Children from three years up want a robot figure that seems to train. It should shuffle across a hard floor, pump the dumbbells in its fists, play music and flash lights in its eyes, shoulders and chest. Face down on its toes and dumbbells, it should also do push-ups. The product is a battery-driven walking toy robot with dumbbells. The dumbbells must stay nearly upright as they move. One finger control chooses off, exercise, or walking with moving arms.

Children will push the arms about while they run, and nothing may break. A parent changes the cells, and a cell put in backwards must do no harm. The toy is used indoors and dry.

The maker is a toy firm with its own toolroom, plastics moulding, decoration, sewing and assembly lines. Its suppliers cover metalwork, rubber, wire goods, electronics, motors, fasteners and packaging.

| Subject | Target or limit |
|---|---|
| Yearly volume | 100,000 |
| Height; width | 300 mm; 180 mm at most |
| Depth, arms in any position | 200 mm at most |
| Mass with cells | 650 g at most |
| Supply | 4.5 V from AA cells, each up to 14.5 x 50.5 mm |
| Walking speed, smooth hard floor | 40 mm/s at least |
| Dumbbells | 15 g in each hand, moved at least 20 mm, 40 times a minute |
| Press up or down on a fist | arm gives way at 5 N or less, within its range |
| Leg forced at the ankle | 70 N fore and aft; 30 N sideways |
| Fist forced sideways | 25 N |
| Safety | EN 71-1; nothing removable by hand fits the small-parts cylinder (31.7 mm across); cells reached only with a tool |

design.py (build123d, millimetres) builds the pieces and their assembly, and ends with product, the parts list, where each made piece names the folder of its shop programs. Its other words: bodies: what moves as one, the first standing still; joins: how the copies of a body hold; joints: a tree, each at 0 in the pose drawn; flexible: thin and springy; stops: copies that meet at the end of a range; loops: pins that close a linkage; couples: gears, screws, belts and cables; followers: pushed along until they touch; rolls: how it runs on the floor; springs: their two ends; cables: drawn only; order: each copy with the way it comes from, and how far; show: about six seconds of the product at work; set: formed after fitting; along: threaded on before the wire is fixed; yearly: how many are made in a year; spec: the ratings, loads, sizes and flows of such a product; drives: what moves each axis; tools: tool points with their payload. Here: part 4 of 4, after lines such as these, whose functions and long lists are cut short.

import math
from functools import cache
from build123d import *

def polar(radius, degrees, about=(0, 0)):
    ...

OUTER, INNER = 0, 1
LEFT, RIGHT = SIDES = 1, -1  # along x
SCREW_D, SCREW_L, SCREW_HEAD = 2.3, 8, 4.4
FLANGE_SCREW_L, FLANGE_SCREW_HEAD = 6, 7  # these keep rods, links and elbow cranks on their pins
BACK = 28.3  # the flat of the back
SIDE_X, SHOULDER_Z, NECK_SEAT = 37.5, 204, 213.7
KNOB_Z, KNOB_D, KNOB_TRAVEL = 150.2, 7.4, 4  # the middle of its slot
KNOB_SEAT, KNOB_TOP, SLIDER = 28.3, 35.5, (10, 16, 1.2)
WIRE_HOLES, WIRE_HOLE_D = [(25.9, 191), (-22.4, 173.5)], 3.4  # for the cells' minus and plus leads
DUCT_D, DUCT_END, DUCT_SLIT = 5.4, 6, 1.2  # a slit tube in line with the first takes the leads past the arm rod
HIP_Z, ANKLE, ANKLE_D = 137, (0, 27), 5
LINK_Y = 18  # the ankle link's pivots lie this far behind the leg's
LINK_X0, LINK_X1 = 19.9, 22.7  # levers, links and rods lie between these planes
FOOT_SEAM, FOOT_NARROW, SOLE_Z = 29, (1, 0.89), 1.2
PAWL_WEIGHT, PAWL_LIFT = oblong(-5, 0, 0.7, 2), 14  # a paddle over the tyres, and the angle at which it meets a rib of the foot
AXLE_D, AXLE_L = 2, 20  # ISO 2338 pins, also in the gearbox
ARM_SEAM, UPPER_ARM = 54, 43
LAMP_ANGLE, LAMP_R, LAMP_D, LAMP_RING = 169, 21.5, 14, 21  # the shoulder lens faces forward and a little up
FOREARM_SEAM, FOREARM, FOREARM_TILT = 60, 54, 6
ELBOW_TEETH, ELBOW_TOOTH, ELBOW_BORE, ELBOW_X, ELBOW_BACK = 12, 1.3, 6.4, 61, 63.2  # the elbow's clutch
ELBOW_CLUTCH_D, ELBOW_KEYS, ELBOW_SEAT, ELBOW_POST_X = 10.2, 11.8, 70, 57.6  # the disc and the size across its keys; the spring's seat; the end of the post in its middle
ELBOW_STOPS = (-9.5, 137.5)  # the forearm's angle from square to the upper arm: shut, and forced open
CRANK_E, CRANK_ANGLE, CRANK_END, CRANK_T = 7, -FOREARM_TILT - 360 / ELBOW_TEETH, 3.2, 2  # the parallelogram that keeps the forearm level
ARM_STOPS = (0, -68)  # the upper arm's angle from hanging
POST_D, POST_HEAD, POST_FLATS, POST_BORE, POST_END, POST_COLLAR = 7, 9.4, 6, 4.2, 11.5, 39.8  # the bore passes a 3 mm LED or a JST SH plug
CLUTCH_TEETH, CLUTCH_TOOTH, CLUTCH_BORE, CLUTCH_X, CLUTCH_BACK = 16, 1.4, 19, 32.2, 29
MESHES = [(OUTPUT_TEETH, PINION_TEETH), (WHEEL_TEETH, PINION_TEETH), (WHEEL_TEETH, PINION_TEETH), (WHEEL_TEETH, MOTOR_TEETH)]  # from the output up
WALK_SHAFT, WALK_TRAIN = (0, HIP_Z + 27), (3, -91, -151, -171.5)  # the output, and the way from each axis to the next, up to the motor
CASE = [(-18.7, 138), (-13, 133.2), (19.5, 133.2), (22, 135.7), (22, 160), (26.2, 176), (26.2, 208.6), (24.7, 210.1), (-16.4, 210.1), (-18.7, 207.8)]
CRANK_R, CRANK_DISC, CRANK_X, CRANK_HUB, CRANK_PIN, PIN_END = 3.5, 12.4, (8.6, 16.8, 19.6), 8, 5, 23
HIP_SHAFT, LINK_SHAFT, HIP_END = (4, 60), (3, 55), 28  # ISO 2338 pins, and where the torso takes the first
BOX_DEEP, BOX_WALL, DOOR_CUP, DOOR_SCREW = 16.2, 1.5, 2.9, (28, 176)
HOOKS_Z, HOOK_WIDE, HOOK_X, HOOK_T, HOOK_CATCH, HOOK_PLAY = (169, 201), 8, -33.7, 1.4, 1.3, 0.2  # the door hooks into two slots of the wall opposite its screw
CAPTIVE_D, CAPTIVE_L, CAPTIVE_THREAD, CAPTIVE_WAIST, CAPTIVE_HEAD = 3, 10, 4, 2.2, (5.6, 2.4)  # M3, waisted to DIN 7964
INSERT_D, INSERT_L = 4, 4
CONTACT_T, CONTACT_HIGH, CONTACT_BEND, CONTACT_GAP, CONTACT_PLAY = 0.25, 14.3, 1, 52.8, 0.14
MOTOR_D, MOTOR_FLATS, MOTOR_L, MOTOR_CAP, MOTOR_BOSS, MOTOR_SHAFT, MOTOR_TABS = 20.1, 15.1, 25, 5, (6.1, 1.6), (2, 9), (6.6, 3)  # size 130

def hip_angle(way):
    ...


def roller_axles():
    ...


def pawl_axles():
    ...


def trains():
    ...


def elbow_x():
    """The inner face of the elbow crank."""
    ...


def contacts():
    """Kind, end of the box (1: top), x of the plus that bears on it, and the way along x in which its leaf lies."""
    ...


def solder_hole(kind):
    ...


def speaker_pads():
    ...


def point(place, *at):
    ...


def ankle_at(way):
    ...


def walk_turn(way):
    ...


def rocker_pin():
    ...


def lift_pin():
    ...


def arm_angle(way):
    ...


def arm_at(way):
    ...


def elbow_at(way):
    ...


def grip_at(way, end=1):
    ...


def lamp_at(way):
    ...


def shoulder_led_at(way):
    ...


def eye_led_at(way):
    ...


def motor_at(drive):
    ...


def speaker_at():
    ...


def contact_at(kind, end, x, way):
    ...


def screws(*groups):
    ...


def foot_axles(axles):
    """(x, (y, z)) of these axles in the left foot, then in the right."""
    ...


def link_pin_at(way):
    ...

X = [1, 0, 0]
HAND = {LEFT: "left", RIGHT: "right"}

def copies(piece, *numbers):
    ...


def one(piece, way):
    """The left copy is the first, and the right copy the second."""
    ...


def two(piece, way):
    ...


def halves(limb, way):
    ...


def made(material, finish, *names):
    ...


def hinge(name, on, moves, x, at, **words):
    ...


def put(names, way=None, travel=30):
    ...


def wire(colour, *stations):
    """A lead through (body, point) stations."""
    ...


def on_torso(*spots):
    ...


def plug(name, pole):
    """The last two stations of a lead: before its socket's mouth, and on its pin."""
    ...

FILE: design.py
def leads():
    cables, (duct_x, duct_z), crossing = [], WIRE_HOLES[0], CASE[4][1] + 6.5

    def through_duct(dx, dz, far):
        """From the middle of the back, behind the gearbox, into the duct and on to the front."""
        rise = [(16.5, 25.6, crossing + dz), (21.6 + dx, 25.8, 176), (22 + dx, 25.8, 185), (duct_x + dx / 2, 24.5 + dx, duct_z - 4.2), (duct_x, 21 + dx, duct_z - 3.6), (duct_x, 19 + dx, duct_z - 1)]
        return [*rise, (duct_x + dx / 2, 16, duct_z + dz), (duct_x + dx / 2, DUCT_END - 1, duct_z + dz), (duct_x - 1 + dx / 2, -12, duct_z - 2 + dz), far]

    for pole, colour in ((1, "red"), (-1, "black")):
        apart = pole * 0.45
        for drive, name in enumerate(("walk motor", "lift motor")):
            x, y, z = tab = point(motor_at(drive), pole * MOTOR_TABS[0], 0, -MOTOR_L - MOTOR_TABS[1] + 0.5)
            run = [(x - 0.6, -14.5 + apart, z + 3), (x - 0.6, -15.5 + apart, 160), (x - 1, -19 + apart, 168)] if drive == 0 else [(x - 0.6, -13, z - pole * 2), (x - 1.5, -19, 184 + apart)]
            cables.append(wire(colour, *on_torso(tab, *run), *plug(name, pole)))
        pad_at = point(speaker_at(), *speaker_pads()[pole == 1])
        run = [(pad_at[0], 23.2, 152), (2 + apart, 23.1, 158), (2 + apart, 23.3, 161.5), (2.2 + apart, 23.7, 164.2), (4, 24.6, crossing - 0.6 + apart), (8, 25.4, crossing - 0.8 + apart), (13, 25.5, crossing - 0.8 + apart), *through_duct(2 * apart, -0.8, (22.5, -19.5, 179 + apart))]
        cables.append(wire(colour, *on_torso(pad_at, *run), *plug("speaker", pole)))
        rim, (hole_x, hole_z) = BACK + BOX_DEEP - 2, WIRE_HOLES[pole == 1]
        terminal = contacts()[3 if pole == 1 else 2]
        along, up = solder_hole(terminal[0])
        start = max((point(contact_at(*terminal), along, way * up, CONTACT_T) for way in SIDES), key=lambda at: at[1])
        if pole == 1:
            run = [(-22.4, rim, 162), (-25.3, rim - 0.5, 163.2), (-25.4, rim - 5, 170), (hole_x - 0.6, BACK + 3.5, hole_z), (hole_x, BACK - 1.8, hole_z), (-19.5, 25.8, crossing + 2.2), *((x, 25.6, crossing) for x in (-16.5, -12, 0, 12)), *through_duct(0, 0.1, (23.5, -19.5, 184))]
        else:
            run = [(28.5, rim - 2.5, 209), (28.5, rim - 5, 198), (hole_x, BACK + 4, hole_z + 0.9), (hole_x, BACK - 2, hole_z + 0.9), (hole_x, DUCT_END - 1, hole_z + 0.9), (hole_x - 1, -12, hole_z - 1), (23.5, -19.5, 185)]
        cables.append(wire(colour, *on_torso(start, *run), *plug("battery", pole)))
        for way in SIDES:
            trough = lambda x: [(x, -7.5, SHOULDER_Z - 0.8), (x, -17, SHOULDER_Z - 1.2), (x, -22, SHOULDER_Z - 1.8)]
            run = [(way * 7 + apart, -4, 231), (way * 5 + apart, -3.5, 222), (way * 2.5 + apart, -3.5, 212), *trough(way * 2.5 + apart)]
            cables.append(wire(colour, *on_torso(point(eye_led_at(way), pole * 1.25, 0, -3.7), *run), *plug(f"{HAND[way]} eye", pole)))
            arm, lead = f"{HAND[way]} upper arm", shoulder_led_at(way)
            slack = point(arm_at(way), *polar(5, LAMP_ANGLE + pole * 8), way * 4)
            run = [*((way * x, 0, SHOULDER_Z + apart) for x in (ARM_SEAM + 0.8, ARM_SEAM - 2, SIDE_X, POST_END + 2, POST_END - 1)), (way * 8, -2.5, SHOULDER_Z + apart), *trough(way * 7.5 + apart)]
            cables.append(wire(colour, (arm, point(lead, pole * 1.25, 0, -3.7)), (arm, slack), *on_torso(*run), *plug(f"{HAND[way]} shoulder", pole)))
    return cables


bodies = {"torso": [], "knob": ["Mode knob-1", "Switch lever-1"]}
joints = [{"name": "mode", "type": "slide", "on": "torso", "moves": "knob", "at": [0, -KNOB_SEAT, KNOB_Z], "axis": [0, 0, -1], "range": [0, KNOB_TRAVEL], "holds_by": ["Mode switch-1", "Switch lever-1"]}]
joins = [["Speaker-1", "Torso rear-1", "glue"], ["Mode switch-1", "Board-1", "solder"], ["Mode knob-1", "Switch lever-1", "press"], *([lamp, "Eye plate-1", "glue"] for lamp in copies("Eye LED", 1, 2))]
CONTACTS = ["Bridge contact-1", "Bridge contact-2", "Minus contact-1", "Plus contact-1"]
joins += [["Door insert-1", "Battery box-1", "press"], *(["Battery box-1", strip, "stake"] for strip in CONTACTS), *([washer, "Link shaft-1", "press"] for washer in copies("Link retainer", 1, 2))]
stops = [{"joint": "mode", "at": at, "between": ["Switch lever-1", "Mode switch-1"]} for at in (0, KNOB_TRAVEL)]
couples, loops, followers, springs, wheels, gearbox_steps, groups, limb_steps = [], [], [], [], [], [], [], []

for number, (drive, axes) in enumerate(zip(("walk", "lift"), trains()), 1):
    output, shaft, pinion, rotor = (f"{piece}-{number}" for piece in ("Output gear", "Output shaft", "Motor pinion", "Motor shaft"))
    cranks, gears = copies("Crank", 2 * number - 1, 2 * number), copies("Compound gear", *range(3 * number - 2, 3 * number + 1))
    names = [drive, *(f"{drive} gear {k}" for k in (3, 2, 1)), f"{drive} motor"]
    bodies |= {f"{drive} crank": [output, shaft, *cranks], **{name: [gear] for name, gear in zip(names[1:], gears)}, names[4]: [rotor, pinion]}
    joints += [hinge(name, "torso", f"{drive} crank" if name == drive else name, 0, at) for name, at in zip(names, axes)]
    chain = [output, *gears, pinion]
    couples += [{"follows": names[k + 1], "drive": names[k], "ratio": -wheel / driver, "between": [chain[k + 1], chain[k]]} for k, (wheel, driver) in enumerate(MESHES)]
    joins += [[piece, shaft, "press"] for piece in (output, *cranks)] + [[pinion, rotor, "press"]]
    groups += [{"group": f"{drive} output", "steps": [put(shaft), put(output, X)]}, {"group": f"{drive} motor", "steps": [put([f"Motor-{number}", rotor]), put(pinion, X)]}]
    gearbox_steps += [put(name, X, 50) for name in (gears[0], gears[1], f"@{drive} motor", gears[2])]

for way in SIDES:
    side, out, inward, top = HAND[way], [way, 0, 0], [-way, 0, 0], (0, SHOULDER_Z)
    leg, foot, link, rod, rocker, disc, arm, arm_link, forearm = (f"{side} {name}" for name in ("leg", "foot", "ankle link", "rod", "rocker", "clutch disc", "upper arm", "arm link", "forearm"))
    elbow_crank, elbow_disc, link_piece = f"{side} elbow crank", f"{side} elbow disc", f"{side.title()} ankle link-1"
    pins = copies("Foot pin", *(range(1, 5) if way == LEFT else range(5, 9)))
    bodies |= {leg: [*halves("leg", way), one("Leg lever", way), *screws(("leg", way))], link: [link_piece],
               foot: [*halves("foot", way), *pins, one("Link screw", way), *screws(("foot", way))],
               rod: [one("Arm rod", way)], rocker: [one("Rocker", way), one("Snap ring", way), two("Rod screw", way)[1]], disc: [one("Clutch disc", way)], arm_link: [one("Arm link", way)],
               arm: [*halves("upper arm", way), one("Arm hub", way), one("Shoulder lens", way), one("Shoulder LED", way), *screws(("arm", way), ("hub", way))],
               elbow_crank: [one("Elbow crank", way)], elbow_disc: [one("Elbow disc", way)],
               forearm: [*halves("forearm", way), one("Elbow screw", way), one("Dumbbell bar", way), *two("Dumbbell head", way), *two("Dumbbell cap", way), *screws(("forearm", way))]}  # the dumbbell can be turned in the fist
    bodies["lift crank"].append(two("Rod screw", way)[0])
    swing = math.degrees(math.asin(CRANK_R / (WALK_SHAFT[1] - HIP_Z)))
    x, bent = way * (LINK_X0 + LINK_X1) / 2, -FOREARM_TILT - arm_angle(way)
    joints += [hinge(f"{side} hip", "torso", leg, x, (0, HIP_Z), range=[-swing - hip_angle(way), swing - hip_angle(way)]),
               hinge(f"{side} ankle", leg, foot, way * FOOT_SEAM, ankle_at(way), range=[hip_angle(way) - swing, hip_angle(way) + swing]),
               hinge(link, "torso", link, x, (LINK_Y, HIP_Z)), hinge(rod, "lift crank", rod, x, lift_pin()), hinge(f"{side} shoulder", "torso", rocker, x, top),
               {"name": disc, "type": "slide", "on": rocker, "moves": disc, "at": [way * CLUTCH_BACK, *top], "axis": inward, "range": [0, CLUTCH_TOOTH]},
               hinge(f"{side} clutch", rocker, arm, way * SIDE_X, top, range=[stop - arm_angle(way) for stop in ARM_STOPS[::-1]], holds_by=[one("Clutch disc", way), one("Arm hub", way)]),
               hinge(f"{side} elbow", arm, elbow_crank, way * (elbow_x() + CRANK_T + 1), elbow_at(way)), hinge(arm_link, "torso", arm_link, way * ARM_SEAM, polar(CRANK_E, CRANK_ANGLE, top)),
               hinge(f"{side} elbow clutch", elbow_crank, forearm, way * ELBOW_X, elbow_at(way), range=[stop - bent for stop in ELBOW_STOPS], holds_by=[one("Elbow disc", way), one("Elbow crank", way)]),
               {"name": elbow_disc, "type": "slide", "on": forearm, "moves": elbow_disc, "at": [way * ELBOW_BACK, *elbow_at(way)], "axis": out, "range": [0, ELBOW_TOOTH]}]
    stops += [{"joint": f"{side} elbow clutch", "at": stop - bent, "between": [halves("forearm", way)[INNER], halves("upper arm", way)[OUTER]]} for stop in ELBOW_STOPS]
    stops += [{"joint": f"{side} clutch", "at": stop - arm_angle(way), "between": [one("Arm hub", way), rib]} for stop, rib in zip(ARM_STOPS, ("Torso front-1", "Torso rear-1"))]  # they stand still, so the clutch's range shifts as the rocker swings
    loops += [{"between": [leg, "walk crank"], "type": "slot", "at": [x, *polar(CRANK_R, walk_turn(way), WALK_SHAFT)], "axis": X, "along": [0, *polar(1, 90 + hip_angle(way))]},
              {"between": [link, foot], "at": [x, *link_pin_at(way)], "axis": X}, {"between": [rod, rocker], "at": [x, *rocker_pin()], "axis": X},
              {"between": [arm_link, elbow_crank], "at": [way * ARM_SEAM, *polar(CRANK_E, CRANK_ANGLE, elbow_at(way))], "axis": X}]
    followers += [{"joint": disc, "between": [one("Clutch disc", way), one("Arm hub", way)], "toward": -1}, {"joint": elbow_disc, "between": [one("Elbow disc", way), one("Elbow crank", way)], "toward": -1}]
    springs += [{"copy": one("Clutch spring", way), "from": [rocker, [way * CRANK_X[2], *top]], "to": [disc, [way * CLUTCH_BACK, *top]]},
                {"copy": one("Elbow spring", way), "from": [forearm, [way * ELBOW_SEAT, *elbow_at(way)]], "to": [elbow_disc, [way * ELBOW_BACK, *elbow_at(way)]]}]
    joins += [[one("Shoulder LED", way), one("Shoulder lens", way), "glue"], [one("Snap ring", way), one("Rocker", way), "snap"]]
    rollers = []
    for k, end in enumerate(("toe", "heel")):
        number = k + (1 if way == LEFT else 3)
        roller, pawl, tyres = f"{side} {end} roller", f"{side} {end} pawl", copies("Tyre", 2 * number - 1, 2 * number)
        bodies |= {roller: [f"Roller-{number}", *tyres], pawl: [f"Pawl-{number}"]}
        joints += [hinge(roller, foot, roller, *foot_axles(roller_axles())[number - 1]), hinge(pawl, foot, pawl, *foot_axles(pawl_axles())[number - 1], range=[-PAWL_LIFT, 1])]
        stops.append({"joint": pawl, "at": -PAWL_LIFT, "between": [f"Pawl-{number}", halves("foot", way)[OUTER]]})
        followers.append({"joint": pawl, "between": [f"Pawl-{number}", f"Roller-{number}"], "toward": 1})
        joins += [[tyre, f"Roller-{number}", "press"] for tyre in tyres]  # stretched on
        wheels.append([roller, *tyres])
        groups.append({"group": roller, "steps": [put(f"Roller-{number}"), put(tyres[0], X), put(tyres[1], [-1, 0, 0])]})
        rollers += [put(f"Pawl-{number}", inward), put(f"@{roller}", inward)]
    up, down = (list(Vector(point(grip_at(way, end), 0, 0, 1)) - grip_at(way).position) for end in SIDES)
    heads, caps, bar = two("Dumbbell head", way), two("Dumbbell cap", way), one("Dumbbell bar", way)
    joins += [[head, cap, "weld"] for head, cap in zip(heads, caps)] + [[cap, bar, "snap"] for cap in caps]
    groups += [{"group": f"{side} upper head", "steps": [put(caps[0]), put(heads[0], up)]}, {"group": f"{side} dumbbell", "steps": [put(caps[1]), put(bar, down, 45), put(heads[1], down)]}]
    lamp = list(Vector(point(lamp_at(way), 0, 0, -1)) - lamp_at(way).position)
    groups += [
        {"group": foot, "steps": [put(halves("foot", way)[OUTER]), put(pins, inward), *rollers, put(halves("foot", way)[INNER], inward), put(screws(("foot", way)), inward),
                                  put(link_piece, inward), put(one("Link screw", way), inward)]},
        {"group": leg, "steps": [put(halves("leg", way)[INNER]), put(one("Leg lever", way), out, 40), put(f"@{foot}", out, 60), put(halves("leg", way)[OUTER], out, 50), put(screws(("leg", way)), inward, 40)]},
        {"group": f"{side} lamp", "steps": [put(one("Shoulder lens", way)), put(one("Shoulder LED", way), lamp)]},
        {"group": f"{side} clutch", "steps": [put(one("Rocker", way)), *(put(name, out) for name in (one("Arm rod", way), two("Rod screw", way)[1], one("Clutch spring", way), one("Clutch disc", way), one("Arm hub", way), one("Snap ring", way)))]},
        {"group": f"{side} shoulder", "steps": [put(halves("upper arm", way)[INNER]), put(f"@{side} clutch", inward), put(screws(("hub", way)), out), put(one("Shoulder post", way), out, 50), put(f"@{side} lamp", out)]},
        {"group": f"{side} arm", "steps": [put(halves("upper arm", way)[OUTER]), put(halves("forearm", way)[OUTER], out), *(put(one(f"Elbow {name}", way), inward) for name in ("spring", "disc", "crank", "screw")),
                                           put(one("Arm link", way), inward), put(f"@{side} shoulder", inward), put(screws(("arm", way)), inward), put(f"@{side} dumbbell", inward),
                                           put(halves("forearm", way)[INNER], inward, 40), put(screws(("forearm", way)), inward), put(f"@{side} upper head", up)]}]
    limb_steps += [put(f"@{leg}", out, 60), put(one("Link retainer", way), out), put(f"@{side} arm", out, 50), put(two("Rod screw", way)[0], out)]  # retainer and screw keep the limbs on the chassis

REARWARD, FORWARD = [0, 1, 0], [0, -1, 0]
FLANGE_SCREW = {"bought": f"washer-head tapping screw {SCREW_D} x {FLANGE_SCREW_L}", "material": "steel", "finish": "zinc steel", "grams": 0.35,
                "threads": [{"male": True, "d": SCREW_D, "pitch": -1, "from": [0, 0, 0], "to": [0, 0, -FLANGE_SCREW_L]}]}
MOTOR, MODE_SWITCH = "small brushed DC motor 130, 6 V, 12500 rpm, knurled shaft", "slide switch SP3T, 3 positions, 10.6 x 4.4, 2 mm travel, lever 4"
# At 4.5 V a motor gives 0.0007 N m at about 6800 rpm and, behind its fuse, stalls at 0.0023 N m; four stages, 128.6 to 1 in all, pass on 65% of that.
# Arms and dumbbells ask 0.02 N m of the lift crank, and a push-up 0.06 at mid-stroke; walking asks 0.02 N m of the walk crank.
GEARED = {"rated": 0.058, "peak": 0.19, "speed": 315, "brake": False}
HELD = {f"{side} {clutch}": 0 for side in HAND.values() for clutch in ("clutch", "elbow clutch")}  # the clutches slip only when an arm is forced

product = {
    "name": "Walking toy robot with dumbbells",
    "yearly": 100000,
    "pieces": {
        **made("ABS", "#e9e9ef plastic", "Torso front", "Torso rear", "Helmet front", "Helmet rear", "Mode knob", "Battery door"),
        **{name: {**piece, "set": True} for name, piece in (made("ABS", "#e9e9ef plastic", "Battery box") | made("ABS", "black plastic", "Dumbbell cap")).items()},
        **made("ABS", "#e9e9ef plastic", *(name[:-2] for limb in ("leg", "upper arm", "forearm") for way in SIDES for name in halves(limb, way))),
        **made("ABS", "#666968 plastic", *(name[:-2] for way in SIDES for name in halves("foot", way))),
        **made("ABS", "black plastic", "Dumbbell head"),
        **made("acetal (POM)", "black plastic", "Dumbbell bar"),
        **made("PC", "clear", "Chest lens", "Shoulder lens"),
        **made("PC", "#2a2a2a clear", "Visor"),
        **made("PC", "#3a3a3a clear", "Eye plate"),
        **made("acetal (POM)", "white plastic", "Motor pinion", "Compound gear", "Output gear", "Crank", "Roller", "Pawl", "Arm rod", "Rocker", "Arm hub", "Elbow disc"),
        **made("PA6", "white plastic", "Clutch disc"),
        **made("PA6-GF30", "#e4e2dc plastic", "Gearbox left", "Gearbox right", "Leg lever", "Left ankle link", "Right ankle link", "Shoulder post", "Arm link", "Elbow crank"),
        **made("rubber NR", "black rubber", "Tyre"),
        **made("free-cutting steel 11SMnPb30", "steel", "Output shaft"),
        **made("spring steel", "steel", "Clutch spring", "Elbow spring"),
        **{name: {**piece, "flexible": name != "Plus contact"} for name, piece in made("stainless spring steel 301", "nickel", "Bridge contact", "Minus contact", "Plus contact").items()},
        **made("FR4", "white", "Board"),
        "Motor": {"bought": MOTOR, "material": "steel", "finish": "zinc steel", "grams": 16.6},
        "Motor shaft": {"bought": MOTOR, "material": "steel", "finish": "steel", "grams": 0.27},
        "Mode switch": {"bought": MODE_SWITCH, "material": "zinc steel", "finish": "zinc steel", "grams": 0.46},
        "Switch lever": {"bought": MODE_SWITCH, "material": "pom", "finish": "black plastic", "grams": 0.04},
        "Speaker": {"bought": "toy speaker 28 mm, 32 ohm, 0.5 W", "material": "zinc steel", "finish": "zinc steel", "grams": 5.5},
        "Cell": {"bought": "CELL AA", "grams": 23},
        "Eye LED": {"bought": "LED 5"},
        "Shoulder LED": {"bought": "LED 3"},
        "Gear pin": {"bought": f"ISO2338 {AXLE_D}x{AXLE_L}"},
        "Foot pin": {"bought": f"ISO2338 {AXLE_D}x{AXLE_L}"},
        "Hip shaft": {"bought": f"ISO2338 {HIP_SHAFT[0]}x{HIP_SHAFT[1]}"},
        "Link shaft": {"bought": f"ISO2338 {LINK_SHAFT[0]}x{LINK_SHAFT[1]}"},
        "Screw": {"bought": f"TAPPING {SCREW_D}x{SCREW_L}"},
        "Rod screw": FLANGE_SCREW,
        "Link screw": FLANGE_SCREW,
        "Elbow screw": FLANGE_SCREW,
        "Door insert": {"bought": f"INSERT M{CAPTIVE_D}x{INSERT_L}"},
        "Door screw": {"bought": f"captive screw DIN 7964 M{CAPTIVE_D} x {CAPTIVE_L}, waisted, cross recess", "material": "steel", "finish": "zinc steel", "grams": 0.75,
                       "threads": [{"male": True, "d": CAPTIVE_D, "pitch": 0.5, "from": [0, 0, CAPTIVE_THREAD - CAPTIVE_L], "to": [0, 0, -CAPTIVE_L]}]},
        "Snap ring": {"bought": "snap ring for shafts SW 10", "material": "spring steel", "finish": "blackened steel", "grams": 0.32, "flexible": True},
        "Link retainer": {"bought": f"push-on retaining washer for shaft {LINK_SHAFT[0]}", "material": "spring steel", "finish": "blackened steel", "grams": 0.09},
    },
    "bodies": bodies,
    "joins": joins,
    "joints": joints,  # the trunk has no fold: the toy is laid on its toes and dumbbells by hand for push-ups
    "stops": stops,
    "loops": loops,
    "couples": couples,
    "followers": followers,
    "springs": springs,
    "drives": [{"joint": drive, "by": [f"Motor-{number}", f"Motor shaft-{number}"], **GEARED} for number, drive in enumerate(("walk", "lift"), 1)],
    "tools": [{"on": halves("forearm", way)[OUTER], "at": point(grip_at(way), 0, 0, 0), "payload_kg": 0.015} for way in SIDES],
    "rolls": {"along": FORWARD, "wheels": wheels},
    # One rail: three AA cells, 4.5 V, 1.5 A at most (both motors stalled), by the red and black leads to socket J1, through resettable fuse F1 (holds 1.1 A).
    # Ribs keep a reversed cell off its contact; should the cells still be reversed, MOSFET Q5 in the plus lead stays shut.
    # Mode switch SW1 is the stop: off, it cuts the controller's supply, and pull-downs shut every driver. Its other two places are lift and walk. The controller's program is left out
    # Walk motor, 0.65 A stalled: MOSFET Q1, resettable fuse F2, socket J2. Lift motor, 0.65 A: Q2, F3, J3. These fuses hold 0.25 A and trip at 0.5 A, so a stalled motor is cut off.
    # Each motor has a flyback diode and 100 nF; there are no brakes, encoders or sensors.
    # Speaker, 0.1 A: Q3, J4. Lamps, 10 mA each: Q4; eyes J5 and J6 through the neck, shoulders J7 and J8 through the hollow posts, chest on the board.
    # Each shoulder lead is threaded through its post as the arm is built, and through the post's socket into the gearbox's open trough as the arm goes on.
    # The cells' and the speaker's leads are laid in the back first, with the bare ends of the former out through its holes; these are soldered to the contacts before they are staked.
    # All eight plugs go into the face of the board while the chassis lies in the back, before the front closes over it.
    "cables": leads(),
    "order": [
        *groups,
        {"group": "board", "steps": [put("Board-1"), put(["Mode switch-1", "Switch lever-1"], FORWARD), put("Mode knob-1", FORWARD)]},
        {"group": "chassis", "steps": [put("Gearbox right-1"), put(copies("Gear pin", *range(1, 7)), X, 40), put("@walk output", X, 50), put("@lift output", X, 50), *gearbox_steps, put("Gearbox left-1", X, 40), put(screws("gearbox"), X),
                                       put(copies("Crank", 1, 3), X), put(copies("Crank", 2, 4), [-1, 0, 0]), put(["Hip shaft-1", "Link shaft-1"], X, 60),
                                       put("@board", FORWARD), put(screws("board"), FORWARD), *limb_steps]},
        {"group": "eyes", "steps": [put("Eye plate-1"), put(copies("Eye LED", 1, 2), REARWARD)]},
        {"group": "head", "steps": [put("Helmet front-1"), put("Visor-1", REARWARD, 40), put("@eyes", REARWARD), put(screws("eyes"), REARWARD), put("Helmet rear-1", REARWARD), put(screws("head"), REARWARD, 40)]},
        {"group": "front", "steps": [put("Torso front-1"), put("Chest lens-1", REARWARD, 50), put(screws("lens"), REARWARD, 50)]},
        {"group": "box", "steps": [put("Battery box-1"), put("Door insert-1", REARWARD)]},
        put("Torso rear-1"), put("Speaker-1", FORWARD, 40), put("@chassis", FORWARD, 120), put("@head", FORWARD, 50), put("@front", FORWARD, 60), put(screws("torso"), REARWARD, 50),
        put("@box", REARWARD), put(screws("box"), REARWARD), put(CONTACTS, REARWARD), put(copies("Cell", 1, 2, 3), REARWARD),
        {"put": ["Battery door-1"], "path": [[HOOK_CATCH + 0.4, 0, 0], [0, 30, 0]]}, put("Door screw-1", REARWARD),
    ],
    "show": [{"move": {"mode": KNOB_TRAVEL / 2, **HELD}, "seconds": 0.4}, {"light": True, "seconds": 0.3}, {"move": {"lift": 720, **HELD}, "seconds": 2.3, "steady": True},
             {"move": {"mode": KNOB_TRAVEL}, "seconds": 0.4}, {"move": {"walk": 1080, "lift": 1800, "roll": 171, **HELD}, "seconds": 3.5, "steady": True}],
    "spec": {"size": [157, None, 267], "grams": 545, "volts": 4.5},
}
